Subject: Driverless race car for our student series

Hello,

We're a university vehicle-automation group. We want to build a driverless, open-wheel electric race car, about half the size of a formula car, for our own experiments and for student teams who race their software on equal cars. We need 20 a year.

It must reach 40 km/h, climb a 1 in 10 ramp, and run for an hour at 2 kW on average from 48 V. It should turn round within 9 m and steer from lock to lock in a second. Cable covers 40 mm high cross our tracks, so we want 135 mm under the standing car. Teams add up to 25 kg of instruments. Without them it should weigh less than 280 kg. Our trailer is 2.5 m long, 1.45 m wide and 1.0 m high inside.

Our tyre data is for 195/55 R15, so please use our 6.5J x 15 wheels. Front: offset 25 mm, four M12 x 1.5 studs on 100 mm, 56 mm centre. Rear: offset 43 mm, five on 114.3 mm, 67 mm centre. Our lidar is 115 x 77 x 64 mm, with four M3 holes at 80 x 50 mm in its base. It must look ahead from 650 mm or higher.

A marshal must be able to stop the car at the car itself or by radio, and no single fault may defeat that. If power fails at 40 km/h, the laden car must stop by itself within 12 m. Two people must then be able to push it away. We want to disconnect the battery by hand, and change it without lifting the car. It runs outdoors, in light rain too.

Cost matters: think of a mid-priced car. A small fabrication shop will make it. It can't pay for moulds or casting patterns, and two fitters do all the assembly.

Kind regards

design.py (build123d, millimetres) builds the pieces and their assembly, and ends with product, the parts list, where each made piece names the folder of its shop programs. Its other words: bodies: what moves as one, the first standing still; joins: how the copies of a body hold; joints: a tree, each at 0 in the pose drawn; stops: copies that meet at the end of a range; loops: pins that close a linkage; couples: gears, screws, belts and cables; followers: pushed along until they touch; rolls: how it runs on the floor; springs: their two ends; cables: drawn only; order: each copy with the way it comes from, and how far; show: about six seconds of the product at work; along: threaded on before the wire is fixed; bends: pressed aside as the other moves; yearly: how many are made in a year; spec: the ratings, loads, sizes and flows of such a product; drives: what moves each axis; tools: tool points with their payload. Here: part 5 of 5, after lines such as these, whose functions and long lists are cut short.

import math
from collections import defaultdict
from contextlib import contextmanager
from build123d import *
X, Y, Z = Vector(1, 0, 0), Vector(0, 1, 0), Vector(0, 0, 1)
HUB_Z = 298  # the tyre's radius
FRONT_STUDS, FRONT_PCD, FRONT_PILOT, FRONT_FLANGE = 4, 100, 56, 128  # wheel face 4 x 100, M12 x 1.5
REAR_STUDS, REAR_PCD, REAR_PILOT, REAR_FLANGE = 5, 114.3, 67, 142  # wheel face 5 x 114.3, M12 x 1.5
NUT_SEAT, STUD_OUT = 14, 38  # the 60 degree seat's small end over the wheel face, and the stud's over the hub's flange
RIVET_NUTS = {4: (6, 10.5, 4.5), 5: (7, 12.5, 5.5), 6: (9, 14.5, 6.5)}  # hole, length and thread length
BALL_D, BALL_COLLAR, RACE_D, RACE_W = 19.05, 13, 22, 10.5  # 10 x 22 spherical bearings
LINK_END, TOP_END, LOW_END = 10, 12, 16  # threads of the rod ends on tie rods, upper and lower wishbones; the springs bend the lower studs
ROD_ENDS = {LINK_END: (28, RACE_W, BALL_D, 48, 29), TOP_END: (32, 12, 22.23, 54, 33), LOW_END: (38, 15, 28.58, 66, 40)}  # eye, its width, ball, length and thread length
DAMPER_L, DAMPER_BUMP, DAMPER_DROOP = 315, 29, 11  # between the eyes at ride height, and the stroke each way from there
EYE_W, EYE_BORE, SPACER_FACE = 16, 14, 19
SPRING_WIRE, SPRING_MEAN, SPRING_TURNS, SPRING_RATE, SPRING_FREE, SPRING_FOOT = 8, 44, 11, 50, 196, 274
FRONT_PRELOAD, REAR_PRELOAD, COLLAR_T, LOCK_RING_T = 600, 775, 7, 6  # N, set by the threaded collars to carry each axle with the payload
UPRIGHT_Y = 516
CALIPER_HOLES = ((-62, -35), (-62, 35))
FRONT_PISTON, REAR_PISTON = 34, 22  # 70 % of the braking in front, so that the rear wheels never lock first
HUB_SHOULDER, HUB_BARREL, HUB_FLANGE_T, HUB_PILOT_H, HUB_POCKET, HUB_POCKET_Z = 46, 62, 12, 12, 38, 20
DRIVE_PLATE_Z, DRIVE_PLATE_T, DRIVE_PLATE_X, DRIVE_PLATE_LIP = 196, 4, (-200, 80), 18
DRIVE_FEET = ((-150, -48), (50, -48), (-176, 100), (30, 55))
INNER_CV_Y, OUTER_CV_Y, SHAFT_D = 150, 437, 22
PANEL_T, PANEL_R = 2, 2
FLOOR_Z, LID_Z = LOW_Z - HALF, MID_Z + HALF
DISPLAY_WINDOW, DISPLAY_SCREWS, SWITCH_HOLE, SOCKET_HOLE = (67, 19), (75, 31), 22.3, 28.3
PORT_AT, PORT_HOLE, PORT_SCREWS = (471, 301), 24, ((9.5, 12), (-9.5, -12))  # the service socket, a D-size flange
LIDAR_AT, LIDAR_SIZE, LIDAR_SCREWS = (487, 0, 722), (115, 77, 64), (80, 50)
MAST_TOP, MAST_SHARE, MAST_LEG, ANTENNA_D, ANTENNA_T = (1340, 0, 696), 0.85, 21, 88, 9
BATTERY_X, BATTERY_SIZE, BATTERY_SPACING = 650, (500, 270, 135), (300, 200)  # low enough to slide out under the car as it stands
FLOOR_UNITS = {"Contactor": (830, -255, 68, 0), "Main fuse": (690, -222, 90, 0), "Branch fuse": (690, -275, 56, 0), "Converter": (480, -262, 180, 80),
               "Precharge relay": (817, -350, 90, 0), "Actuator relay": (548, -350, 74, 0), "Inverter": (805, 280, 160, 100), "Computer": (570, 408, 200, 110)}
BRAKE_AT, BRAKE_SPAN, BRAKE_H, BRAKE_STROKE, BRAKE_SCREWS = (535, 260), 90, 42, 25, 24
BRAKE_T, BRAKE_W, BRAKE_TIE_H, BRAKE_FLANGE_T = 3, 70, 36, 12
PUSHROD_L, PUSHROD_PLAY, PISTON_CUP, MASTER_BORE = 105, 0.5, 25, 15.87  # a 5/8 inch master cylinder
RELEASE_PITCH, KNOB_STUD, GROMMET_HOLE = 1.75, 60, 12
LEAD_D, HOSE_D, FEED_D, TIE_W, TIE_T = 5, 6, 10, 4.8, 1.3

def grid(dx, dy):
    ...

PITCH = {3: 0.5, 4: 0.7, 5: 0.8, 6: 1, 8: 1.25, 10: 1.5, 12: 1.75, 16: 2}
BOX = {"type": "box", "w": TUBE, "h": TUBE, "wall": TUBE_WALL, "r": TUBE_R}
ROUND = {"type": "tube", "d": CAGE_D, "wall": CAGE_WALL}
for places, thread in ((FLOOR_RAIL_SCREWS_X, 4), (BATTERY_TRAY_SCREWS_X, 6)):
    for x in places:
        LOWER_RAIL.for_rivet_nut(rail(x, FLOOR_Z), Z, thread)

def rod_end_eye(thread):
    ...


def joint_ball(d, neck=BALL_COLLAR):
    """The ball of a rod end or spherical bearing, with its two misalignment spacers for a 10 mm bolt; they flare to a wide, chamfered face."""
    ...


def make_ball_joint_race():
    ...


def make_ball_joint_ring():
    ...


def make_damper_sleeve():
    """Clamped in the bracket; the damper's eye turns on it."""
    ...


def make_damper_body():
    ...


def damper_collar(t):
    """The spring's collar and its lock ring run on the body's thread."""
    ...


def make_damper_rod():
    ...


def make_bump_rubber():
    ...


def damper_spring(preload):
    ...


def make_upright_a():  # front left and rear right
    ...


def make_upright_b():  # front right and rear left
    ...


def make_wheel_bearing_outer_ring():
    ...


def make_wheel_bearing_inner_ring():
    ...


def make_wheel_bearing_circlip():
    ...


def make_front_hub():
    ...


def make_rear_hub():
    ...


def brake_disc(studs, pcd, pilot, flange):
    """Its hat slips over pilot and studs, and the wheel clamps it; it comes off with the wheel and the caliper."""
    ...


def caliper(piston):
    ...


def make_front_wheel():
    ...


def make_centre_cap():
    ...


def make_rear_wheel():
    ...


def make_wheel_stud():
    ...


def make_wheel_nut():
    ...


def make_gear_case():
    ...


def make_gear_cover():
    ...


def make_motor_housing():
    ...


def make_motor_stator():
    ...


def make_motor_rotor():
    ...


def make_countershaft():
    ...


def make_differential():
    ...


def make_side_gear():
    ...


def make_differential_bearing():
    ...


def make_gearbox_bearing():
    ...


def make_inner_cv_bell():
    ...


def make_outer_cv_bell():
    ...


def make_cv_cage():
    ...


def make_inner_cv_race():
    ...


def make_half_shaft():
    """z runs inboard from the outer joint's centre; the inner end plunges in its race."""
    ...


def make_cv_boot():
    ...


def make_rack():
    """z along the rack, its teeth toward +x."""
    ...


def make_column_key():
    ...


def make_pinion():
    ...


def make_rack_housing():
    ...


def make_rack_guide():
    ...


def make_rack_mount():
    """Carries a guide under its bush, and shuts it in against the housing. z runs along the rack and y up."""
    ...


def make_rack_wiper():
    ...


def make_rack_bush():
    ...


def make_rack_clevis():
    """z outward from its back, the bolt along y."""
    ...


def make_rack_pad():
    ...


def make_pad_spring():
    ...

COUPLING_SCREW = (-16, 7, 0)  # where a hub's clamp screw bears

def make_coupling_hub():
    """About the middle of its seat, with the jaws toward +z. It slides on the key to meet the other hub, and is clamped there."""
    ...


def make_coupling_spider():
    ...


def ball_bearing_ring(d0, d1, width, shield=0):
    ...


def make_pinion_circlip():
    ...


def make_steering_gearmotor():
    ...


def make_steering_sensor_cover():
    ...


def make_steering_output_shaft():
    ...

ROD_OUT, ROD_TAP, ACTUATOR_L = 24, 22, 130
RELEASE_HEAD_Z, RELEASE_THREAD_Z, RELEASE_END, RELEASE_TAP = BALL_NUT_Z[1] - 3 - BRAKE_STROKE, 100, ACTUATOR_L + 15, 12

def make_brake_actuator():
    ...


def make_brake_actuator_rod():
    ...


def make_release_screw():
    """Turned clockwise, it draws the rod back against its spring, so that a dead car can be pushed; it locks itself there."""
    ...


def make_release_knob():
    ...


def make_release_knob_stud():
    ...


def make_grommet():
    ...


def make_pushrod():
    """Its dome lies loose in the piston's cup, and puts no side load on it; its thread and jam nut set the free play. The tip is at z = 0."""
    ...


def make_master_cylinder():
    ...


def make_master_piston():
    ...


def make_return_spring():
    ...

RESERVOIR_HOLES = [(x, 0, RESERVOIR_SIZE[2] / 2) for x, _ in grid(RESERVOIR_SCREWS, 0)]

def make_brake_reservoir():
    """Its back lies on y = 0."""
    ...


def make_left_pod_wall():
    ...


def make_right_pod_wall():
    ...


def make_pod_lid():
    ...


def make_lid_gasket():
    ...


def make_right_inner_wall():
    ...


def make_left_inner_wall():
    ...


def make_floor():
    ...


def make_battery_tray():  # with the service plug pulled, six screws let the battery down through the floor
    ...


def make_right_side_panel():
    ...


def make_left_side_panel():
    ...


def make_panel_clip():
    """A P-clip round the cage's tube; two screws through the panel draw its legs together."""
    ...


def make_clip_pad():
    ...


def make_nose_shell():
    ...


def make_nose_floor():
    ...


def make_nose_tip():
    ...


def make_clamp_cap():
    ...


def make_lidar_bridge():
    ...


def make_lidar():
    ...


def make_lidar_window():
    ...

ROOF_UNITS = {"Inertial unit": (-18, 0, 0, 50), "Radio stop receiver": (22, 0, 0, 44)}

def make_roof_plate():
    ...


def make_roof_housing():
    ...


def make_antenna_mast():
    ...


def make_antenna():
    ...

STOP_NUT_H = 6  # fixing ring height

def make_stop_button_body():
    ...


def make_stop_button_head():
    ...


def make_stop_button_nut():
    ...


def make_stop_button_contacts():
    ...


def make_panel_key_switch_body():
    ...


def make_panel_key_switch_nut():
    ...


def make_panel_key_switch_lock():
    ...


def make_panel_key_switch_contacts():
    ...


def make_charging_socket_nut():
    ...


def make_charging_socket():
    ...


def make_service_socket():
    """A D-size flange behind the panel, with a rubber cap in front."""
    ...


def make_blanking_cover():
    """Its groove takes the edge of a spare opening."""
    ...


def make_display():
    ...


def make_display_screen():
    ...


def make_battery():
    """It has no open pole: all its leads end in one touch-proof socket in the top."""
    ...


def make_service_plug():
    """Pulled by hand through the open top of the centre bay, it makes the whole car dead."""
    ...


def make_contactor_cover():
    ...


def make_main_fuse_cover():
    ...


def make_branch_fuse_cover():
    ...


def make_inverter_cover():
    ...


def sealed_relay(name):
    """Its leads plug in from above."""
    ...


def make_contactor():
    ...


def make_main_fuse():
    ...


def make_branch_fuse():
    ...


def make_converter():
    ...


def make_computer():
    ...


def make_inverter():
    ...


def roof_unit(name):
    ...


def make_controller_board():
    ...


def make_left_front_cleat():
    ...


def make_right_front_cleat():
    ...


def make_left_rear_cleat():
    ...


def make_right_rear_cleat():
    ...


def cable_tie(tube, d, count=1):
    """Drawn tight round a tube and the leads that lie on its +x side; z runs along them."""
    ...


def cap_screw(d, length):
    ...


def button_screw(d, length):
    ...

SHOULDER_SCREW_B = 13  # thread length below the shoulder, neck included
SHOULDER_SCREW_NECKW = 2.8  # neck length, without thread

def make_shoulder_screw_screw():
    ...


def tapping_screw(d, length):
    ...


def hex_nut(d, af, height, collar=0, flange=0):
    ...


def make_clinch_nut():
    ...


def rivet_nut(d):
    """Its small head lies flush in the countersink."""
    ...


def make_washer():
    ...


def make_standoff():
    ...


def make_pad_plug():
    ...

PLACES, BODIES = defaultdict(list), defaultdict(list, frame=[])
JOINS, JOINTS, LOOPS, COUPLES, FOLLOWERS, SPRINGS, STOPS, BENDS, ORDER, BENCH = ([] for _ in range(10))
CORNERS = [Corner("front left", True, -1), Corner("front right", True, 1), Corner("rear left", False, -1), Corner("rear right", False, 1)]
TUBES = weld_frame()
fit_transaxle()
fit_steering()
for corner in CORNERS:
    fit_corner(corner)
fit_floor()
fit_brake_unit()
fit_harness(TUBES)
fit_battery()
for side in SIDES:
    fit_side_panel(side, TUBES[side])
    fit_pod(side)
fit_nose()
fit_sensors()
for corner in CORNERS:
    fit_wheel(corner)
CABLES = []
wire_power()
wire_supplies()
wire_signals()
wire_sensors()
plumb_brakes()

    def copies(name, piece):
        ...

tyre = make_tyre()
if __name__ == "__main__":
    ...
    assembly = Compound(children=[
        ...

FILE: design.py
        *copies("Front hub", make_front_hub()),  # Front hub
        *copies("Rear hub", make_rear_hub()),  # Rear hub
        *copies("Rack", make_rack()),  # Rack
        *copies("Pinion", make_pinion()),  # Pinion
        *copies("Upright A", make_upright_a()),  # Upright A
        *copies("Upright B", make_upright_b()),  # Upright B
        *copies("Rack housing", make_rack_housing()),  # Rack housing
        *copies("Rack guide", make_rack_guide()),  # Rack guide
        *copies("Rack mount", make_rack_mount()),  # Rack mount
        *copies("Rack clevis", make_rack_clevis()),  # Rack clevis
        *copies("Rack pad", make_rack_pad()),  # Rack pad
        *copies("Pad spring", make_pad_spring()),  # Pad spring
        *copies("Left pod wall", make_left_pod_wall()),  # Left pod wall
        *copies("Right pod wall", make_right_pod_wall()),  # Right pod wall
        *copies("Pod lid", make_pod_lid()),  # Pod lid
        *copies("Lid gasket", make_lid_gasket()),  # Lid gasket
        *copies("Left inner wall", make_left_inner_wall()),  # Left inner wall
        *copies("Right inner wall", make_right_inner_wall()),  # Right inner wall
        *copies("Floor", make_floor()),  # Floor
        *copies("Battery tray", make_battery_tray()),  # Battery tray
        *copies("Left side panel", make_left_side_panel()),  # Left side panel
        *copies("Right side panel", make_right_side_panel()),  # Right side panel
        *copies("Nose shell", make_nose_shell()),  # Nose shell
        *copies("Nose floor", make_nose_floor()),  # Nose floor
        *copies("Nose tip", make_nose_tip()),  # Nose tip
        *copies("Lidar bridge", make_lidar_bridge()),  # Lidar bridge
        *copies("Clamp cap", make_clamp_cap()),  # Clamp cap
        *copies("Roof housing", make_roof_housing()),  # Roof housing
        *copies("Antenna mast", make_antenna_mast()),  # Antenna mast
        *copies("Roof plate", make_roof_plate()),  # Roof plate
        *copies("Panel clip", make_panel_clip()),  # Panel clip
        *copies("Clip pad", make_clip_pad()),  # Clip pad
        *copies("Left front cleat", make_left_front_cleat()),  # Left front cleat
        *copies("Right front cleat", make_right_front_cleat()),  # Right front cleat
        *copies("Left rear cleat", make_left_rear_cleat()),  # Left rear cleat
        *copies("Right rear cleat", make_right_rear_cleat()),  # Right rear cleat
        *copies("Controller board", make_controller_board()),  # Controller board
        *copies("Front wheel", make_front_wheel()),  # Front wheel
        *copies("Front tyre", tyre),  # Front tyre
        *copies("Centre cap", make_centre_cap()),  # Centre cap
        *copies("Rear wheel", make_rear_wheel()),  # Rear wheel
        *copies("Rear tyre", tyre),  # Rear tyre
        *copies("Wheel stud, thread lock", make_wheel_stud()),  # Wheel stud, thread lock
        *copies("Wheel nut", make_wheel_nut()),  # Wheel nut
        *copies("Wheel bearing outer ring", make_wheel_bearing_outer_ring()),  # Wheel bearing outer ring
        *copies("Wheel bearing inner ring", make_wheel_bearing_inner_ring()),  # Wheel bearing inner ring
        *copies("Wheel bearing circlip", make_wheel_bearing_circlip()),  # Wheel bearing circlip
        *copies("Front brake disc", brake_disc(FRONT_STUDS, FRONT_PCD, FRONT_PILOT, FRONT_FLANGE)),  # Front brake disc
        *copies("Rear brake disc", brake_disc(REAR_STUDS, REAR_PCD, REAR_PILOT, REAR_FLANGE)),  # Rear brake disc
        *copies("Front caliper", caliper(FRONT_PISTON)),  # Front caliper
        *copies("Rear caliper", caliper(REAR_PISTON)),  # Rear caliper
        *copies("Lower wishbone rod end", rod_end_eye(LOW_END)),  # Lower wishbone rod end
        *copies("Lower wishbone rod end ball", joint_ball(ROD_ENDS[LOW_END][2], SPACER_FACE - 0.5)),  # Lower wishbone rod end ball
        *copies("Wishbone rod end", rod_end_eye(TOP_END)),  # Wishbone rod end
        *copies("Wishbone rod end ball", joint_ball(ROD_ENDS[TOP_END][2])),  # Wishbone rod end ball
        *copies("Right-hand rod end", rod_end_eye(LINK_END)),  # Right-hand rod end
        *copies("Right-hand rod end ball", joint_ball(ROD_ENDS[LINK_END][2])),  # Right-hand rod end ball
        *copies("Left-hand rod end", rod_end_eye(LINK_END)),  # Left-hand rod end
        *copies("Left-hand rod end ball", joint_ball(ROD_ENDS[LINK_END][2])),  # Left-hand rod end ball
        *copies("Ball joint race", make_ball_joint_race()),  # Ball joint race
        *copies("Ball joint ball", joint_ball(BALL_D)),  # Ball joint ball
        *copies("Ball joint ring", make_ball_joint_ring()),  # Ball joint ring
        *copies("Damper body", make_damper_body()),  # Damper body
        *copies("Damper collar", damper_collar(COLLAR_T)),  # Damper collar
        *copies("Damper lock ring", damper_collar(LOCK_RING_T)),  # Damper lock ring
        *copies("Damper rod", make_damper_rod()),  # Damper rod
        *copies("Damper sleeve", make_damper_sleeve()),  # Damper sleeve
        *copies("Damper spring", damper_spring(FRONT_PRELOAD)),  # Damper spring
        *copies("Rear damper spring", damper_spring(REAR_PRELOAD)),  # Rear damper spring
        *copies("Bump rubber", make_bump_rubber()),  # Bump rubber
        *copies("Gear case", make_gear_case()),  # Gear case
        *copies("Gear cover", make_gear_cover()),  # Gear cover
        *copies("Motor housing", make_motor_housing()),  # Motor housing
        *copies("Motor stator", make_motor_stator()),  # Motor stator
        *copies("Motor rotor", make_motor_rotor()),  # Motor rotor
        *copies("Countershaft", make_countershaft()),  # Countershaft
        *copies("Differential", make_differential()),  # Differential
        *copies("Side gear", make_side_gear()),  # Side gear
        *copies("Differential bearing", make_differential_bearing()),  # Differential bearing
        *copies("Gearbox bearing", make_gearbox_bearing()),  # Gearbox bearing
        *copies("Inner CV bell", make_inner_cv_bell()),  # Inner CV bell
        *copies("Outer CV bell", make_outer_cv_bell()),  # Outer CV bell
        *copies("CV cage", make_cv_cage()),  # CV cage
        *copies("Inner CV race", make_inner_cv_race()),  # Inner CV race
        *copies("Half shaft", make_half_shaft()),  # Half shaft
        *copies("CV boot", make_cv_boot()),  # CV boot
        *copies("Steering gearmotor", make_steering_gearmotor()),  # Steering gearmotor
        *copies("Steering sensor cover", make_steering_sensor_cover()),  # Steering sensor cover
        *copies("Steering output shaft", make_steering_output_shaft()),  # Steering output shaft
        *copies("Lower pinion bearing outer ring", ball_bearing_ring(20.5, 32, 9, 28)),  # Lower pinion bearing outer ring
        *copies("Lower pinion bearing inner ring", ball_bearing_ring(15, 20.4, 9)),  # Lower pinion bearing inner ring
        *copies("Upper pinion bearing outer ring", ball_bearing_ring(27.1, 42, 12, 37)),  # Upper pinion bearing outer ring
        *copies("Upper pinion bearing inner ring", ball_bearing_ring(20, 27, 12)),  # Upper pinion bearing inner ring
        *copies("Pinion circlip", make_pinion_circlip()),  # Pinion circlip
        *copies("Rack bush", make_rack_bush()),  # Rack bush
        *copies("Rack wiper", make_rack_wiper()),  # Rack wiper
        *copies("Coupling hub", make_coupling_hub()),  # Coupling hub
        *copies("Coupling spider", make_coupling_spider()),  # Coupling spider
        *copies("Column key", make_column_key()),  # Column key
        *copies("Pad plug, thread lock", make_pad_plug()),  # Pad plug, thread lock
        *copies("Brake actuator", make_brake_actuator()),  # Brake actuator
        *copies("Brake actuator rod", make_brake_actuator_rod()),  # Brake actuator rod
        *copies("Master cylinder", make_master_cylinder()),  # Master cylinder
        *copies("Brake reservoir", make_brake_reservoir()),  # Brake reservoir
        *copies("Master piston", make_master_piston()),  # Master piston
        *copies("Return spring", make_return_spring()),  # Return spring
        *copies("Pushrod", make_pushrod()),  # Pushrod
        *copies("Release screw", make_release_screw()),  # Release screw
        *copies("Release knob", make_release_knob()),  # Release knob
        *copies("Release knob stud, thread lock", make_release_knob_stud()),  # Release knob stud, thread lock
        *copies("Grommet", make_grommet()),  # Grommet
        *copies("Battery", make_battery()),  # Battery
        *copies("Service plug", make_service_plug()),  # Service plug
        *copies("Contactor", make_contactor()),  # Contactor
        *copies("Main fuse", make_main_fuse()),  # Main fuse
        *copies("Branch fuse", make_branch_fuse()),  # Branch fuse
        *copies("Converter", make_converter()),  # Converter
        *copies("Inverter", make_inverter()),  # Inverter
        *copies("Contactor cover", make_contactor_cover()),  # Contactor cover
        *copies("Main fuse cover", make_main_fuse_cover()),  # Main fuse cover

        *copies("Branch fuse cover", make_branch_fuse_cover()),  # Branch fuse cover
        *copies("Inverter cover", make_inverter_cover()),  # Inverter cover
        *copies("Precharge relay", sealed_relay("Precharge relay")),  # Precharge relay
        *copies("Actuator relay", sealed_relay("Actuator relay")),  # Actuator relay
        *copies("Computer", make_computer()),  # Computer
        *copies("Lidar", make_lidar()),  # Lidar
        *copies("Lidar window", make_lidar_window()),  # Lidar window
        *copies("Inertial unit", roof_unit("Inertial unit")),  # Inertial unit
        *copies("Radio stop receiver", roof_unit("Radio stop receiver")),  # Radio stop receiver
        *copies("Antenna", make_antenna()),  # Antenna
        *copies("Stop button body", make_stop_button_body()),  # Stop button body
        *copies("Stop button head", make_stop_button_head()),  # Stop button head
        *copies("Stop button nut", make_stop_button_nut()),  # Stop button nut
        *copies("Stop button contacts", make_stop_button_contacts()),  # Stop button contacts
        *copies("Panel key switch body", make_panel_key_switch_body()),  # Panel key switch body
        *copies("Panel key switch lock", make_panel_key_switch_lock()),  # Panel key switch lock
        *copies("Panel key switch nut", make_panel_key_switch_nut()),  # Panel key switch nut
        *copies("Panel key switch contacts", make_panel_key_switch_contacts()),  # Panel key switch contacts
        *copies("Charging socket", make_charging_socket()),  # Charging socket
        *copies("Charging socket nut", make_charging_socket_nut()),  # Charging socket nut
        *copies("Display", make_display()),  # Display
        *copies("Display screen", make_display_screen()),  # Display screen
        *copies("Service socket", make_service_socket()),  # Service socket
        *copies("Blanking cover", make_blanking_cover()),  # Blanking cover
        *copies("Pivot bolt", cap_screw(10, 50)),  # Pivot bolt
        *copies("Clevis bolt", make_shoulder_screw_screw()),  # Clevis bolt
        *copies("M10 screw, thread lock", cap_screw(10, 30)),  # M10 screw, thread lock
        *copies("Drive screw, thread lock", cap_screw(10, 16)),  # Drive screw, thread lock
        *copies("Axle bolt, thread lock", cap_screw(16, 100)),  # Axle bolt, thread lock
        *copies("M8 screw, thread lock", cap_screw(8, 16)),  # M8 screw, thread lock
        *copies("M6 screw, thread lock", cap_screw(6, 12)),  # M6 screw, thread lock
        *copies("Tray screw, thread lock", cap_screw(6, 20)),  # Tray screw, thread lock
        *copies("Coupling screw, thread lock", cap_screw(6, 20)),  # Coupling screw, thread lock
        *copies("Steering motor bolt", cap_screw(6, 25)),  # Steering motor bolt
        *copies("Master cylinder bolt", cap_screw(6, 25)),  # Master cylinder bolt
        *copies("Rail screw, thread lock", cap_screw(4, 16)),  # Rail screw, thread lock
        *copies("Cleat screw, thread lock", cap_screw(4, 35)),  # Cleat screw, thread lock
        *copies("Lid screw, thread lock", cap_screw(4, 8)),  # Lid screw, thread lock
        *copies("Floor screw, thread lock", button_screw(4, 8)),  # Floor screw, thread lock
        *copies("Antenna screw, nylon patch", cap_screw(6, 12)),  # Antenna screw, nylon patch
        *copies("Roof screw", button_screw(4, 35)),  # Roof screw
        *copies("Clip screw", button_screw(4, 12)),  # Clip screw
        *copies("Foot clip screw", button_screw(4, 16)),  # Foot clip screw
        *copies("Clamp bolt", button_screw(4, 20)),  # Clamp bolt
        *copies("Cage bolt", button_screw(8, 45)),  # Cage bolt
        *copies("Nose screw, thread lock", button_screw(5, 16)),  # Nose screw, thread lock
        *copies("M3 screw", button_screw(3, 8)),  # M3 screw
        *copies("Sensor screw", button_screw(3, 10)),  # Sensor screw
        *copies("Tip screw", tapping_screw(2.9, 9.5)),  # Tip screw
        *copies("Clamp screw", tapping_screw(3.5, 16)),  # Clamp screw
        *copies("Lock nut", hex_nut(10, 16, 8.4, collar=3)),  # Lock nut
        *copies("Flange nut", hex_nut(8, 13, 7.6, collar=1.8, flange=17.9)),  # Flange nut
        *copies("Lower wishbone jam nut", hex_nut(16, 24, 8)),  # Lower wishbone jam nut
        *copies("Wishbone jam nut", hex_nut(12, 18, 6)),  # Wishbone jam nut
        *copies("Right-hand jam nut", hex_nut(10, 16, 5)),  # Right-hand jam nut
        *copies("Left-hand jam nut", hex_nut(10, 16, 5)),  # Left-hand jam nut
        *copies("Pushrod jam nut", hex_nut(8, 13, 4)),  # Pushrod jam nut
        *copies("M6 lock nut", hex_nut(6, 10, 5.2, collar=1.8)),  # M6 lock nut
        *copies("Washer", make_washer()),  # Washer
        *copies("M4 rivet nut", rivet_nut(4)),  # M4 rivet nut
        *copies("M5 rivet nut", rivet_nut(5)),  # M5 rivet nut
        *copies("M6 rivet nut", rivet_nut(6)),  # M6 rivet nut
        *copies("Lead tie", cable_tie(ROUND, LEAD_D)),  # Lead tie
        *copies("Twin lead tie", cable_tie(ROUND, LEAD_D, 2)),  # Twin lead tie
        *copies("Hose tie", cable_tie(BOX, HOSE_D)),  # Hose tie
        *copies("Clip nut", hex_nut(4, 7, 3.2, collar=1.8)),  # Clip nut
        *copies("Axle lock nut", hex_nut(16, 24, 16, flange=34.5)),  # Axle lock nut
        *copies("Clinch nut", make_clinch_nut()),  # Clinch nut
        *copies("Standoff", make_standoff()),  # Standoff
    ])

MILD, STRONG, ALLOY_STEEL, BILLET, SHEET = "mild steel S235", "structural steel S355", "alloy steel 42CrMo4", "aluminium 6061-T6", "aluminium 5052-H32"
ACETAL, FOAM = "acetal (POM)", "foam"
BLACK, WHITE, ZINC = "black paint", "white plastic", "zinc steel"
FRONT_WHEEL = "alloy wheel 6.5J x 15 ET25, 4 x 100, with its 195/55 R15 tyre fitted"
REAR_WHEEL = "alloy wheel 6.5J x 15 ET43, 5 x 114.3, with its 195/55 R15 tyre fitted"
WHEEL_BEARING = "sealed double-row angular-contact wheel bearing 35 x 64 x 37"
LOW_PINION_BEARING, HIGH_PINION_BEARING = "sealed ball bearing 6002-2RS, 15 x 32 x 9", "sealed ball bearing 6004-2RS, 20 x 42 x 12"
LEG_ROD_END = "rod end M12, male, right-hand, bore 12, 19 kN, with reducing spacers for an M10 bolt, 30 wide"
LOW_ROD_END = "rod end POS 16, M16, male, right-hand, bore 16, eye 38, 23 kN, with reducing spacers for an M10 bolt, 30 wide"
RIGHT_ROD_END, LEFT_ROD_END = (f"rod end M10, male, {hand}-hand, bore 10, 14 kN, with misalignment spacers, 30 wide" for hand in ("right", "left"))
CABLE_TIE = "cable tie 4.8 x 200, black nylon, 220 N"
BALL_JOINT = "spherical plain bearing 10 x 22, with misalignment spacers, 30 wide, faces 19"
DAMPER = f"coil-over damper, {DAMPER_L + DAMPER_DROOP} between eyes when open, stroke {DAMPER_BUMP + DAMPER_DROOP}, spring {SPRING_RATE} N/mm, free length {SPRING_FREE}, with threaded collars and bump rubber"
COUPLING = "backlash-free jaw coupling 55 x 54, 60 N m rated, 120 N m peak, keyed clamp hubs bored 15, takes 0.9 degrees, 0.14 sideways and 1.4 endways"
TRANSAXLE = "electric transaxle: 48 V 4 kW synchronous motor with encoder, 12 N m rated, 35 N m peak, 9:1 gearbox reducer with differential"
HALF_SHAFT = "half shaft with two booted constant-velocity joints, the inner one plunging"
STEERING_MOTOR = "steering servo motor with worm gear, 24 V 250 W, 20 N m rated, 50 N m peak, 50 rpm, with CAN driver and absolute encoder"
BRAKE_ACTUATOR = "electric cylinder actuator 24 V, 1200 N, stroke 25, ball screw, spring-applied with 700 N, with hand wind-back screw, CAN driver and encoder"
MASTER_CYLINDER = "tandem brake master cylinder, bore 15.87, with remote inlets, pressure sensor and return spring, free length 80"
STAR_KNOB = "star knob 40, M8x60 stud, DIN 6336"
CONTACTOR = "sealed DC contactor 200 A, 12 V coil, with terminal cover"
MAIN_FUSE, BRANCH_FUSE = (f"{fuse} in its holder, with cover" for fuse in ("ANL fuse 150 A 80 V", "MIDI fuse 30 A 58 V"))
INVERTER = "motor inverter 48 V, 100 A lasting, 275 A peak, 12 V logic, CAN, with terminal cover"
LIDAR = "forward-looking solid-state lidar 12 V 12 W"
STOP_BUTTON = "emergency stop button 22 mm, 40 mm head, twist release, 2 NC"
KEY_SWITCH = "panel key switch 22 mm, 2 positions, maintained, 1 NO"
SOCKET = "charging socket 28 mm, 60 V 25 A, with metal cap"
DISPLAY = "character LCD module 1602 with serial adapter and posts, 5 V"


def made(folder, material, finish, **more):
    return {"folder": folder, "material": material, "finish": finish, **more}


def bought(name, material, finish, grams, threads=None, **more):
    return {"bought": name, "material": material, "finish": finish, "grams": grams, **({"threads": threads} if threads else {}), **more}


def thread(d, start, way, length, male=False, pitch=None, **more):
    return {"male": male, "d": d, "pitch": pitch or PITCH[d], "from": tuple(start), "to": tuple(Vector(start) + way * length), **more}


def stud_thread(d, **more):
    length, threaded = ROD_ENDS[d][3:]
    return [thread(d, (length, 0, 0), -X, threaded, True, **more)]


def rivet_thread(d):
    length, threaded = RIVET_NUTS[d][1:]
    return [thread(d, (0, 0, -length), Z, threaded)]


def base_threads(spacing, d=4, depth=8):
    return [thread(d, (x, y, 0), Z, depth) for x, y in grid(*spacing)]


def foot_threads(feet):
    return [thread(10, (x, DRIVE_PLATE_Z + DRIVE_PLATE_T - HUB_Z, z), Y, 15) for x, z in feet]


flange_threads = [thread(6, (0, y, 0), Z, BRAKE_FLANGE_T) for y in (-BRAKE_SCREWS, BRAKE_SCREWS)]
caliper_threads = [thread(10, (x, y, 0), Z, 10) for x, y in CALIPER_HOLES]

product = {
    "name": "Autonomous open-wheel race car",
    "yearly": 20,
    "pieces": {
        "Lower rail": made("lower_rail", MILD, BLACK),
        "Middle rail": made("middle_rail", MILD, BLACK),
        "Top rail": made("top_rail", MILD, BLACK),
        "Diagonal": made("diagonal", MILD, BLACK),
        "Front diagonal": made("front_diagonal", MILD, BLACK),
        "Left front post": made("left_front_post", MILD, BLACK),
        "Right front post": made("right_front_post", MILD, BLACK),
        "Rear post": made("rear_post", MILD, BLACK),
        "Side post": made("side_post", MILD, BLACK),
        "Toe post": made("toe_post", MILD, BLACK),
        "Cross member": made("cross_member", MILD, BLACK),
        "Instrument member": made("instrument_member", MILD, BLACK),
        "Hoop": made("hoop", MILD, BLACK),
        "Left screen rail": made("left_screen_rail", MILD, BLACK),
        "Right screen rail": made("right_screen_rail", MILD, BLACK),
        "Left roof rail": made("left_roof_rail", MILD, BLACK),
        "Right roof rail": made("right_roof_rail", MILD, BLACK),
        "Waist rail": made("waist_rail", MILD, BLACK),
        "Left stay": made("left_stay", MILD, BLACK),
        "Right stay": made("right_stay", MILD, BLACK),
        "Stay brace": made("stay_brace", MILD, BLACK),
        "Roof bar": made("roof_bar", MILD, BLACK),
        "Lidar bar": made("lidar_bar", MILD, BLACK),
        "Pivot bracket": made("pivot_bracket", MILD, BLACK),
        "Drive plate": made("drive_plate", MILD, BLACK),
        "Steering plate": made("steering_plate", MILD, BLACK),
        "Rack stand": made("rack_stand", MILD, BLACK),
        "Brake bracket": made("brake_bracket", MILD, BLACK),
        "Brake tie": made("brake_tie", MILD, BLACK),
        "Short lower leg": made("short_lower_leg", STRONG, BLACK),
        "Middle lower leg": made("middle_lower_leg", STRONG, BLACK),
        "Long lower leg": made("long_lower_leg", STRONG, BLACK),
        "Short upper leg": made("short_upper_leg", STRONG, BLACK),
        "Middle upper leg": made("middle_upper_leg", STRONG, BLACK),
        "Long upper leg": made("long_upper_leg", STRONG, BLACK),
        "Front gusset": made("front_gusset", STRONG, BLACK),
        "Rear gusset": made("rear_gusset", STRONG, BLACK),
        "Leg insert": made("leg_insert", STRONG, BLACK),
        "Lower leg insert": made("lower_leg_insert", STRONG, BLACK),
        "Bearing cup": made("bearing_cup", STRONG, BLACK),
        "Tie rod": made("tie_rod", "steel C45", ZINC),
        "Axle washer": made("axle_washer", "steel C45", ZINC),
        "Front hub": made("front_hub", ALLOY_STEEL, ZINC),
        "Rear hub": made("rear_hub", ALLOY_STEEL, ZINC),
        "Rack": made("rack", ALLOY_STEEL, "chrome"),
        "Pinion": made("pinion", ALLOY_STEEL, "blackened steel"),
        "Upright A": made("upright_a", BILLET, "black anodised aluminium"),
        "Upright B": made("upright_b", BILLET, "black anodised aluminium"),
        "Rack housing": made("rack_housing", BILLET, "aluminium"),
        "Rack guide": made("rack_guide", BILLET, "aluminium"),
        "Rack mount": made("rack_mount", BILLET, "aluminium"),
        "Rack clevis": made("rack_clevis", BILLET, "aluminium"),
        "Rack pad": made("rack_pad", "phosphor bronze", "bronze"),
        "Pad spring": made("pad_spring", "spring steel", "steel"),
        "Left pod wall": made("left_pod_wall", SHEET, BLACK),
        "Right pod wall": made("right_pod_wall", SHEET, BLACK),
        "Pod lid": made("pod_lid", SHEET, BLACK),
        "Lid gasket": made("lid_gasket", FOAM, "black rubber"),
        "Left inner wall": made("left_inner_wall", MILD, BLACK),
        "Right inner wall": made("right_inner_wall", MILD, BLACK),
        "Floor": made("floor", SHEET, BLACK),
        "Battery tray": made("battery_tray", SHEET, BLACK),
        "Left side panel": made("left_side_panel", SHEET, BLACK),
        "Right side panel": made("right_side_panel", SHEET, BLACK),
        "Nose shell": made("nose_shell", SHEET, "aluminium"),
        "Nose floor": made("nose_floor", SHEET, "aluminium"),
        "Nose tip": made("nose_tip", "PA12", WHITE),
        "Lidar bridge": made("lidar_bridge", "PA12", WHITE),
        "Clamp cap": made("clamp_cap", "PA12", WHITE),
        "Roof housing": made("roof_housing", "PA12", WHITE),
        "Antenna mast": made("antenna_mast", "PA12", WHITE),
        "Roof plate": made("roof_plate", ACETAL, WHITE),
        "Panel clip": made("panel_clip", "PA12", "black plastic", flexible=True),
        "Clip pad": made("clip_pad", "PA12", "black plastic"),
        "Left front cleat": made("left_front_cleat", "PA12", "black plastic"),
        "Right front cleat": made("right_front_cleat", "PA12", "black plastic"),
        "Left rear cleat": made("left_rear_cleat", "PA12", "black plastic"),
        "Right rear cleat": made("right_rear_cleat", "PA12", "black plastic"),
        "Controller board": made("controller_board", "FR4", "green"),
        "Front wheel": bought(FRONT_WHEEL, "aluminium A356", "aluminium", 7000, inside="black paint"),
        "Front tyre": bought(FRONT_WHEEL, "rubber NR", "black rubber", 8500),
        "Centre cap": bought(FRONT_WHEEL, "ABS", "chrome", 40),
        "Rear wheel": bought(REAR_WHEEL, "aluminium A356", "dark grey paint", 7500),
        "Rear tyre": bought(REAR_WHEEL, "rubber NR", "black rubber", 8500),
        "Wheel stud, thread lock": bought("screw-in wheel stud M12 x 1.5 x 50, class 10.9", "steel", ZINC, 41, [thread(12, (0, 0, 0), -Z, HUB_FLANGE_T, True, 1.5), thread(12, (0, 0, STUD_OUT), -Z, 28, True, 1.5)]),
        "Wheel nut": bought("closed wheel nut M12 x 1.5, 60 degree seat", "steel", "chrome", 42, [thread(12, (0, 0, 0), Z, 22, pitch=1.5)]),
        "Wheel bearing outer ring": bought(WHEEL_BEARING, "bearing steel", "steel", 290),
        "Wheel bearing inner ring": bought(WHEEL_BEARING, "bearing steel", "steel", 170),
        "Wheel bearing circlip": bought("bore circlip DIN 472 64 x 2, groove 67 x 2.15", "spring steel", "blackened spring steel", 13, flexible=True),
        "Front brake disc": bought("solid drilled brake disc 230 x 9, hat 32 high, 4 x 100, centre 56", "cast iron", "steel", 2570),
        "Rear brake disc": bought("solid drilled brake disc 230 x 9, hat 32 high, 5 x 114.3, centre 67", "cast iron", "steel", 2500),
        "Front caliper": bought(f"two-piston hydraulic brake caliper with pads, {FRONT_PISTON} mm pistons, a bleed nipple at each end", "aluminium", "steel", 950, caliper_threads),
        "Rear caliper": bought(f"two-piston hydraulic brake caliper with pads, {REAR_PISTON} mm pistons, a bleed nipple at each end", "aluminium", "steel", 850, caliper_threads),
        "Lower wishbone rod end": bought(LOW_ROD_END, "zinc steel", ZINC, 122, stud_thread(LOW_END)),
        "Lower wishbone rod end ball": bought(LOW_ROD_END, "bearing steel", "chrome", 88),
        "Wishbone rod end": bought(LEG_ROD_END, "zinc steel", ZINC, 59, stud_thread(TOP_END)),
        "Wishbone rod end ball": bought(LEG_ROD_END, "bearing steel", "chrome", 42),
        "Right-hand rod end": bought(RIGHT_ROD_END, "zinc steel", ZINC, 37, stud_thread(LINK_END)),
        "Right-hand rod end ball": bought(RIGHT_ROD_END, "bearing steel", "chrome", 30),
        "Left-hand rod end": bought(LEFT_ROD_END, "zinc steel", ZINC, 37, stud_thread(LINK_END, hand="left")),
        "Left-hand rod end ball": bought(LEFT_ROD_END, "bearing steel", "chrome", 30),
        "Ball joint race": bought(BALL_JOINT, "bearing steel", "steel", 12),
        "Ball joint ball": bought(BALL_JOINT, "bearing steel", "chrome", 30),
        "Ball joint ring": bought("lugless bore circlip 22 x 1, groove 23 x 1.1", "spring steel", "blackened spring steel", 1, flexible=True),
        "Damper body": bought(DAMPER, "steel", "black paint", 560),
        "Damper collar": bought(DAMPER, "aluminium", "aluminium", 32),
        "Damper lock ring": bought(DAMPER, "aluminium", "aluminium", 27),
        "Damper rod": bought(DAMPER, "steel", "chrome", 310),
        "Damper sleeve": bought(DAMPER, "steel", ZINC, 32),
        "Damper spring": bought(DAMPER, "spring steel", "black paint", 600),
        "Rear damper spring": bought(DAMPER, "spring steel", "black paint", 600),
        "Bump rubber": bought(DAMPER, "rubber NR", "black rubber", 12),
        "Gear case": bought(TRANSAXLE, "aluminium A356", BLACK, 2900, foot_threads(DRIVE_FEET[:2] + DRIVE_FEET[3:])),
        "Gear cover": bought(TRANSAXLE, "aluminium A356", BLACK, 750),
        "Motor housing": bought(TRANSAXLE, "aluminium A356", BLACK, 2700, foot_threads(DRIVE_FEET[2:3])),
        "Motor stator": bought(TRANSAXLE, "electrical steel", "copper", 6800),
        "Motor rotor": bought(TRANSAXLE, "steel", "steel", 4800),
        "Countershaft": bought(TRANSAXLE, "steel", "steel", 2100),
        "Differential": bought(TRANSAXLE, "steel", "steel", 5600),
        "Side gear": bought(TRANSAXLE, "steel", "steel", 480),
        "Differential bearing": bought(TRANSAXLE, "bearing steel", "steel", 190),
        "Gearbox bearing": bought(TRANSAXLE, "bearing steel", "steel", 65),
        "Inner CV bell": bought(HALF_SHAFT, "steel", ZINC, 750),
        "Outer CV bell": bought(HALF_SHAFT, "steel", "blackened steel", 720, [thread(16, (0, 0, UPRIGHT_Y - OUTER_CV_Y + HUB_POCKET_Z - 4), Z, 24, True)]),
        "CV cage": bought(HALF_SHAFT, "steel", "steel", 110),
        "Inner CV race": bought(HALF_SHAFT, "steel", "steel", 120),
        "Half shaft": bought(HALF_SHAFT, "steel", BLACK, 1020),
        "CV boot": bought(HALF_SHAFT, "rubber CR", "black rubber", 60),
        "Steering gearmotor": bought(STEERING_MOTOR, "aluminium A380", "aluminium", 3400),
        "Steering sensor cover": bought(STEERING_MOTOR, "PBT-GF30", "black plastic", 70),
        "Steering output shaft": bought(STEERING_MOTOR, "steel", "steel", 450),
        "Lower pinion bearing outer ring": bought(LOW_PINION_BEARING, "bearing steel", "steel", 21),
        "Lower pinion bearing inner ring": bought(LOW_PINION_BEARING, "bearing steel", "steel", 9),
        "Upper pinion bearing outer ring": bought(HIGH_PINION_BEARING, "bearing steel", "steel", 45),
        "Upper pinion bearing inner ring": bought(HIGH_PINION_BEARING, "bearing steel", "steel", 24),
        "Pinion circlip": bought("bore circlip DIN 472 42 x 1.75, groove 44.5 x 1.85", "spring steel", "blackened spring steel", 5, flexible=True),
        "Rack bush": bought("sintered bronze bush 20 x 26 x 20", "sintered bronze", "bronze", 29),
        "Rack wiper": bought("sealing ring G 20 x 26 x 4, steel-cored NBR", "rubber NBR", "black rubber", 2),
        "Coupling hub": bought(COUPLING, "aluminium", "aluminium", 125, [thread(6, (COUPLING_SCREW[0], -0.75, 0), -Y, 18)]),
        "Coupling spider": bought(COUPLING, "TPU", "red plastic", 18),
        "Column key": bought("parallel key DIN6885 A 5 x 5 x 16, steel C45", "steel C45", "steel", 3),
        "Pad plug, thread lock": {"bought": "ISO4026 M16x12"},
        "Brake actuator": bought(BRAKE_ACTUATOR, "aluminium", "aluminium", 1500, [*flange_threads, thread(12, (0, 0, RELEASE_THREAD_Z), Z, ACTUATOR_L - RELEASE_THREAD_Z, hand="left")]),
        "Brake actuator rod": bought(BRAKE_ACTUATOR, "stainless steel", "chrome", 190, [thread(8, (0, 0, -ROD_OUT), Z, ROD_TAP)]),
        "Release screw": bought(BRAKE_ACTUATOR, "stainless steel", "stainless steel", 90,
                                [thread(12, (0, 0, ACTUATOR_L), -Z, ACTUATOR_L - RELEASE_HEAD_Z, True, hand="left"), thread(8, (0, 0, RELEASE_END), -Z, RELEASE_TAP + 2)]),
        "Release knob": bought(STAR_KNOB, "PA6-GF30", "black plastic", 17),
        "Release knob stud, thread lock": bought(STAR_KNOB, "zinc steel", ZINC, 28, [thread(8, (0, 0, 0), -Z, KNOB_STUD, True)]),
        "Grommet": bought("rubber grommet for a 12 mm hole, 12 x 8, 2 mm panel", "rubber EPDM", "black rubber", 1, flexible=True),
        "Pushrod": bought("adjustable master cylinder pushrod M8 x 105, with domed end and hexagon", "zinc steel", ZINC, 42, [thread(8, (0, 0, -PUSHROD_L), Z, 30, True)]),
        "Master cylinder": bought(MASTER_CYLINDER, "aluminium", "aluminium", 420),
        "Master piston": bought(MASTER_CYLINDER, "steel", "steel", 58),
        "Return spring": bought(MASTER_CYLINDER, "spring steel", "steel", 6),
        "Brake reservoir": bought("remote twin-chamber brake fluid reservoir, filled, with two M4 inserts", "PP", "white plastic", 290, [thread(4, at, Y, 9) for at in RESERVOIR_HOLES]),
        "Battery": bought("LiFePO4 battery pack 48 V 50 Ah, 150 A peak, with BMS protection, thermistors and a touch-proof socket", "steel", BLACK, 28000, base_threads(BATTERY_SPACING, 6, 16)),
        "Service plug": bought("touch-proof latching battery plug 175 A, sealed, with handle, charge and signal contacts", "PA6-GF30", "orange plastic", 380),
        "Contactor": bought(CONTACTOR, "PA6-GF30", "black plastic", 430, base_threads(FLOOR_UNITS["Contactor"][2:])),
        "Contactor cover": bought(CONTACTOR, "PA6", "black plastic", 7),
        "Precharge relay": bought("sealed precharge relay 48 V 10 A, 12 V coil, with 47 ohm 50 W resistor", "PA6-GF30", "black plastic", 160, base_threads(FLOOR_UNITS["Precharge relay"][2:])),
        "Actuator relay": bought("sealed DC power relay 24 V 50 A, 12 V coil, two outlets", "PA6-GF30", "black plastic", 150, base_threads(FLOOR_UNITS["Actuator relay"][2:])),
        "Main fuse": bought(MAIN_FUSE, "PA6-GF30", "black plastic", 150, base_threads(FLOOR_UNITS["Main fuse"][2:])),
        "Main fuse cover": bought(MAIN_FUSE, "PC", "clear", 17),
        "Branch fuse": bought(BRANCH_FUSE, "PA6-GF30", "black plastic", 45, base_threads(FLOOR_UNITS["Branch fuse"][2:])),
        "Branch fuse cover": bought(BRANCH_FUSE, "PC", "clear", 7),
        "Converter": bought("DC-DC converter 48 V to 24 V 30 A and 12 V 15 A, fused outlets", "aluminium", "aluminium", 1500, base_threads(FLOOR_UNITS["Converter"][2:])),
        "Inverter": bought(INVERTER, "aluminium", BLACK, 1900, base_threads(FLOOR_UNITS["Inverter"][2:])),
        "Inverter cover": bought(INVERTER, "PA6", "black plastic", 18),
        "Computer": bought("fanless vehicle computer 12 V 60 W", "aluminium", "dark grey paint", 3200, base_threads(FLOOR_UNITS["Computer"][2:])),
        "Lidar": bought(LIDAR, "aluminium", "aluminium", 950, base_threads(LIDAR_SCREWS, 3, 7)),
        "Lidar window": bought(LIDAR, "glass", "dark grey plastic", 12),
        "Inertial unit": bought("GNSS inertial unit 12 V 2 W", "aluminium", "black paint", 90, base_threads(ROOF_UNITS["Inertial unit"][2:], 3, 7)),
        "Radio stop receiver": bought("radio stop receiver 12 V with two-channel safety relay", "ABS", "grey plastic", 60, base_threads(ROOF_UNITS["Radio stop receiver"][2:], 3, 7)),
        "Antenna": bought("GNSS disc antenna 88 mm", "ASA", WHITE, 70, [thread(6, (0, 0, 0), Z, ANTENNA_T - 1.5)]),
        "Stop button body": bought(STOP_BUTTON, "PA6", "black plastic", 14, [thread(22, (0, 0, -13), Z, 12.5, True, 1.5)]),
        "Stop button head": bought(STOP_BUTTON, "PA6", "red plastic", 14),
        "Stop button nut": bought(STOP_BUTTON, "PA6", "grey plastic", 4, [thread(22, (0, 0, -PANEL_T), -Z, STOP_NUT_H, pitch=1.5)]),
        "Stop button contacts": bought(STOP_BUTTON, "PA6", "grey plastic", 28),
        "Panel key switch body": bought(KEY_SWITCH, "PA6", "chrome", 12, [thread(22, (0, 0, -PANEL_T), -Z, 14, True, 1.5)]),
        "Panel key switch lock": bought(KEY_SWITCH, "zinc alloy", "chrome", 24),
        "Panel key switch nut": bought(KEY_SWITCH, "PA6", "grey plastic", 2.5, [thread(22, (0, 0, -PANEL_T), -Z, 5, pitch=1.5)]),
        "Panel key switch contacts": bought(KEY_SWITCH, "PA6", "grey plastic", 20),
        "Charging socket": bought(SOCKET, "zinc", "chrome", 110, [thread(28, (0, 0, -14), Z, 13.5, True, 1.5)]),
        "Charging socket nut": bought(SOCKET, "zinc", "chrome", 12, [thread(28, (0, 0, -PANEL_T), -Z, 5, pitch=1.5)]),
        "Display": bought(DISPLAY, "glass-filled epoxy board", "green", 28, [thread(3, (x, y, -PANEL_T), -Z, 8) for x, y in grid(*DISPLAY_SCREWS)]),
        "Display screen": bought(DISPLAY, "glass", "#6fae2a plastic", 10),
        "Service socket": bought("D-size panel socket, 3 poles, with rubber cap", "PA6", "black plastic", 18, [thread(3, (x, y, -PANEL_T), -Z, 7) for x, y in PORT_SCREWS]),
        "Blanking cover": bought("rectangular rubber blanking grommet for a 40 x 28 hole, 2 mm panel", "rubber EPDM", "black rubber", 8, flexible=True),
        "Pivot bolt": {"bought": "ISO4762 M10x50"},
        "Clevis bolt": bought("shoulder screw 10 x 50, M8, ISO 7379, 12.9, zinc flake coated", "alloy steel 12.9", ZINC, 45.1, [thread(8, (0, 0, -SHOULDER_SCREW_NECKW), -Z, SHOULDER_SCREW_B - SHOULDER_SCREW_NECKW, True)]),
        "M10 screw, thread lock": {"bought": "ISO4762 M10x30"},
        "Drive screw, thread lock": {"bought": "ISO4762 M10x16"},
        "Axle bolt, thread lock": {"bought": "ISO4762 M16x100"},
        "M8 screw, thread lock": {"bought": "ISO4762 M8x16"},
        "M6 screw, thread lock": {"bought": "ISO4762 M6x12"},
        "Tray screw, thread lock": {"bought": "ISO4762 M6x20"},
        "Coupling screw, thread lock": {"bought": "ISO4762 M6x20"},
        "Steering motor bolt": {"bought": "ISO4762 M6x25"},
        "Master cylinder bolt": {"bought": "ISO4762 M6x25"},
        "Rail screw, thread lock": {"bought": "ISO4762 M4x16", "finish": "stainless steel"},
        "Cleat screw, thread lock": {"bought": "ISO4762 M4x35", "finish": "stainless steel"},
        "Lid screw, thread lock": {"bought": "ISO4762 M4x8", "finish": "stainless steel"},
        "Floor screw, thread lock": {"bought": "ISO7380 M4x8", "finish": "stainless steel"},
        "Antenna screw, nylon patch": {"bought": "ISO4762 M6x12", "finish": "stainless steel"},
        "Roof screw": {"bought": "ISO7380 M4x35", "finish": "stainless steel"},
        "Clip screw": {"bought": "ISO7380 M4x12", "finish": "stainless steel"},
        "Foot clip screw": {"bought": "ISO7380 M4x16", "finish": "stainless steel"},
        "Clamp bolt": {"bought": "ISO7380 M4x20", "finish": "stainless steel"},
        "Cage bolt": {"bought": "ISO7380 M8x45"},
        "Nose screw, thread lock": {"bought": "ISO7380 M5x16", "finish": "stainless steel"},
        "M3 screw": {"bought": "ISO7380 M3x8", "finish": "stainless steel"},
        "Sensor screw": {"bought": "ISO7380 M3x10", "finish": "stainless steel"},
        "Tip screw": {"bought": "TAPPING 2.9x9.5", "finish": "blackened steel"},
        "Clamp screw": {"bought": "TAPPING 3.5x16"},
        "Lock nut": {"bought": "ISO7040 M10"},
        "Flange nut": bought("nylon-insert flange nut M8, DIN 6926, class 10", "steel", ZINC, 8, [thread(8, (0, 0, 0), Z, 7.6)]),
        "Lower wishbone jam nut": {"bought": "ISO4035 M16"},
        "Wishbone jam nut": {"bought": "ISO4035 M12"},
        "Right-hand jam nut": {"bought": "ISO4035 M10"},
        "Left-hand jam nut": bought("thin nut ISO 4035 M10, left-hand", "steel", ZINC, 6, [thread(10, (0, 0, 0), Z, 5, hand="left")]),
        "Pushrod jam nut": {"bought": "ISO4035 M8"},
        "M6 lock nut": {"bought": "ISO7040 M6"},
        "Washer": {"bought": "ISO7089 M6"},
        "M4 rivet nut": bought("blind rivet nut M4, small countersunk head, sheet 0.5-3, steel", "zinc steel", ZINC, 1.1, rivet_thread(4)),
        "M5 rivet nut": bought("blind rivet nut M5, small countersunk head, sheet 0.5-3, steel", "zinc steel", ZINC, 1.6, rivet_thread(5)),
        "M6 rivet nut": bought("blind rivet nut M6, small countersunk head, sheet 0.5-3, steel", "zinc steel", ZINC, 3.4, rivet_thread(6)),
        "Lead tie": bought(CABLE_TIE, "PA6", "black plastic", 1, flexible=True),
        "Twin lead tie": bought(CABLE_TIE, "PA6", "black plastic", 1, flexible=True),
        "Hose tie": bought(CABLE_TIE, "PA6", "black plastic", 1, flexible=True),
        "Clip nut": {"bought": "ISO10511 M4"},
        "Axle lock nut": bought("serrated flange nut M16, class 8, zinc plated, DIN 6923", "steel", ZINC, 52, [thread(16, (0, 0, 0), Z, 16)]),
        "Clinch nut": {"bought": "CLINCH M4"},
        "Standoff": {"bought": "STANDOFF M3x16"},
    },
    "bodies": BODIES,
    "joins": JOINS,
    "joints": JOINTS,
    "loops": LOOPS,
    "couples": COUPLES,
    "followers": FOLLOWERS,
    "stops": STOPS,
    "bends": BENDS,
    "springs": SPRINGS,
    "cables": CABLES,
    "drives": [
        {"joint": "drive", "by": ["Motor stator-1", "Motor rotor-1"], "rated": 108, "peak": 315, "speed": 2136},
        {"joint": "steering", "by": ["Steering gearmotor-1", "Steering output shaft-1"], "rated": 20, "peak": 50, "speed": 300},
        {"joint": "brake", "by": ["Brake actuator-1", "Brake actuator rod-1"], "rated": 1200, "peak": 1500, "speed": 80},  # without current it holds nothing back: its spring drives the rod out
    ],
    "rolls": {"along": [-1, 0, 0], "wheels": [[c.body("wheel"), f"{'Front' if c.front else 'Rear'} tyre-{1 + (c.side > 0)}"] for c in CORNERS], "driven_by": "rear left wheel"},
    "order": ORDER,
    "show": [
        {"move": {"key": -90}, "seconds": 0.5},
        {"move": {"drive": 140, "steering": 110, "front left suspension": 0.7, "front right suspension": 0.7}, "seconds": 1.2},
        {"move": {"drive": 380, "steering": -110, "front left suspension": 0.7, "front right suspension": 0.7}, "seconds": 1.8},
        {"move": {"drive": 500, "steering": 0, "front left suspension": 7, "front right suspension": 0, "rear right suspension": 7}, "seconds": 1},
        {"move": {"drive": 600, "front left suspension": 0, "rear right suspension": 0}, "seconds": 0.8},
        {"move": {"drive": 630, "brake": 20}, "seconds": 0.7},
    ],
    "tools": [{"on": "Instrument member-1", "at": (BATTERY_X, 0, LID_Z), "payload_kg": 25}],  # added instruments stand on both instrument members
    "spec": {
        "grams": 240000,
        "size": [2175, 1274, 861],
        "volts": 48, "watts": 2000, "run_hours": 1, "use": "vehicle, outdoor",
        "mates": [["Front hub-1", "PCD 100"], ["Rear hub-1", "PCD 114.3"]],
        "work": [{"drive": "steering", "by": "motor", "out": "rack", "travel": 70, "newtons": 1100, "rated": 20000}],
    },
}
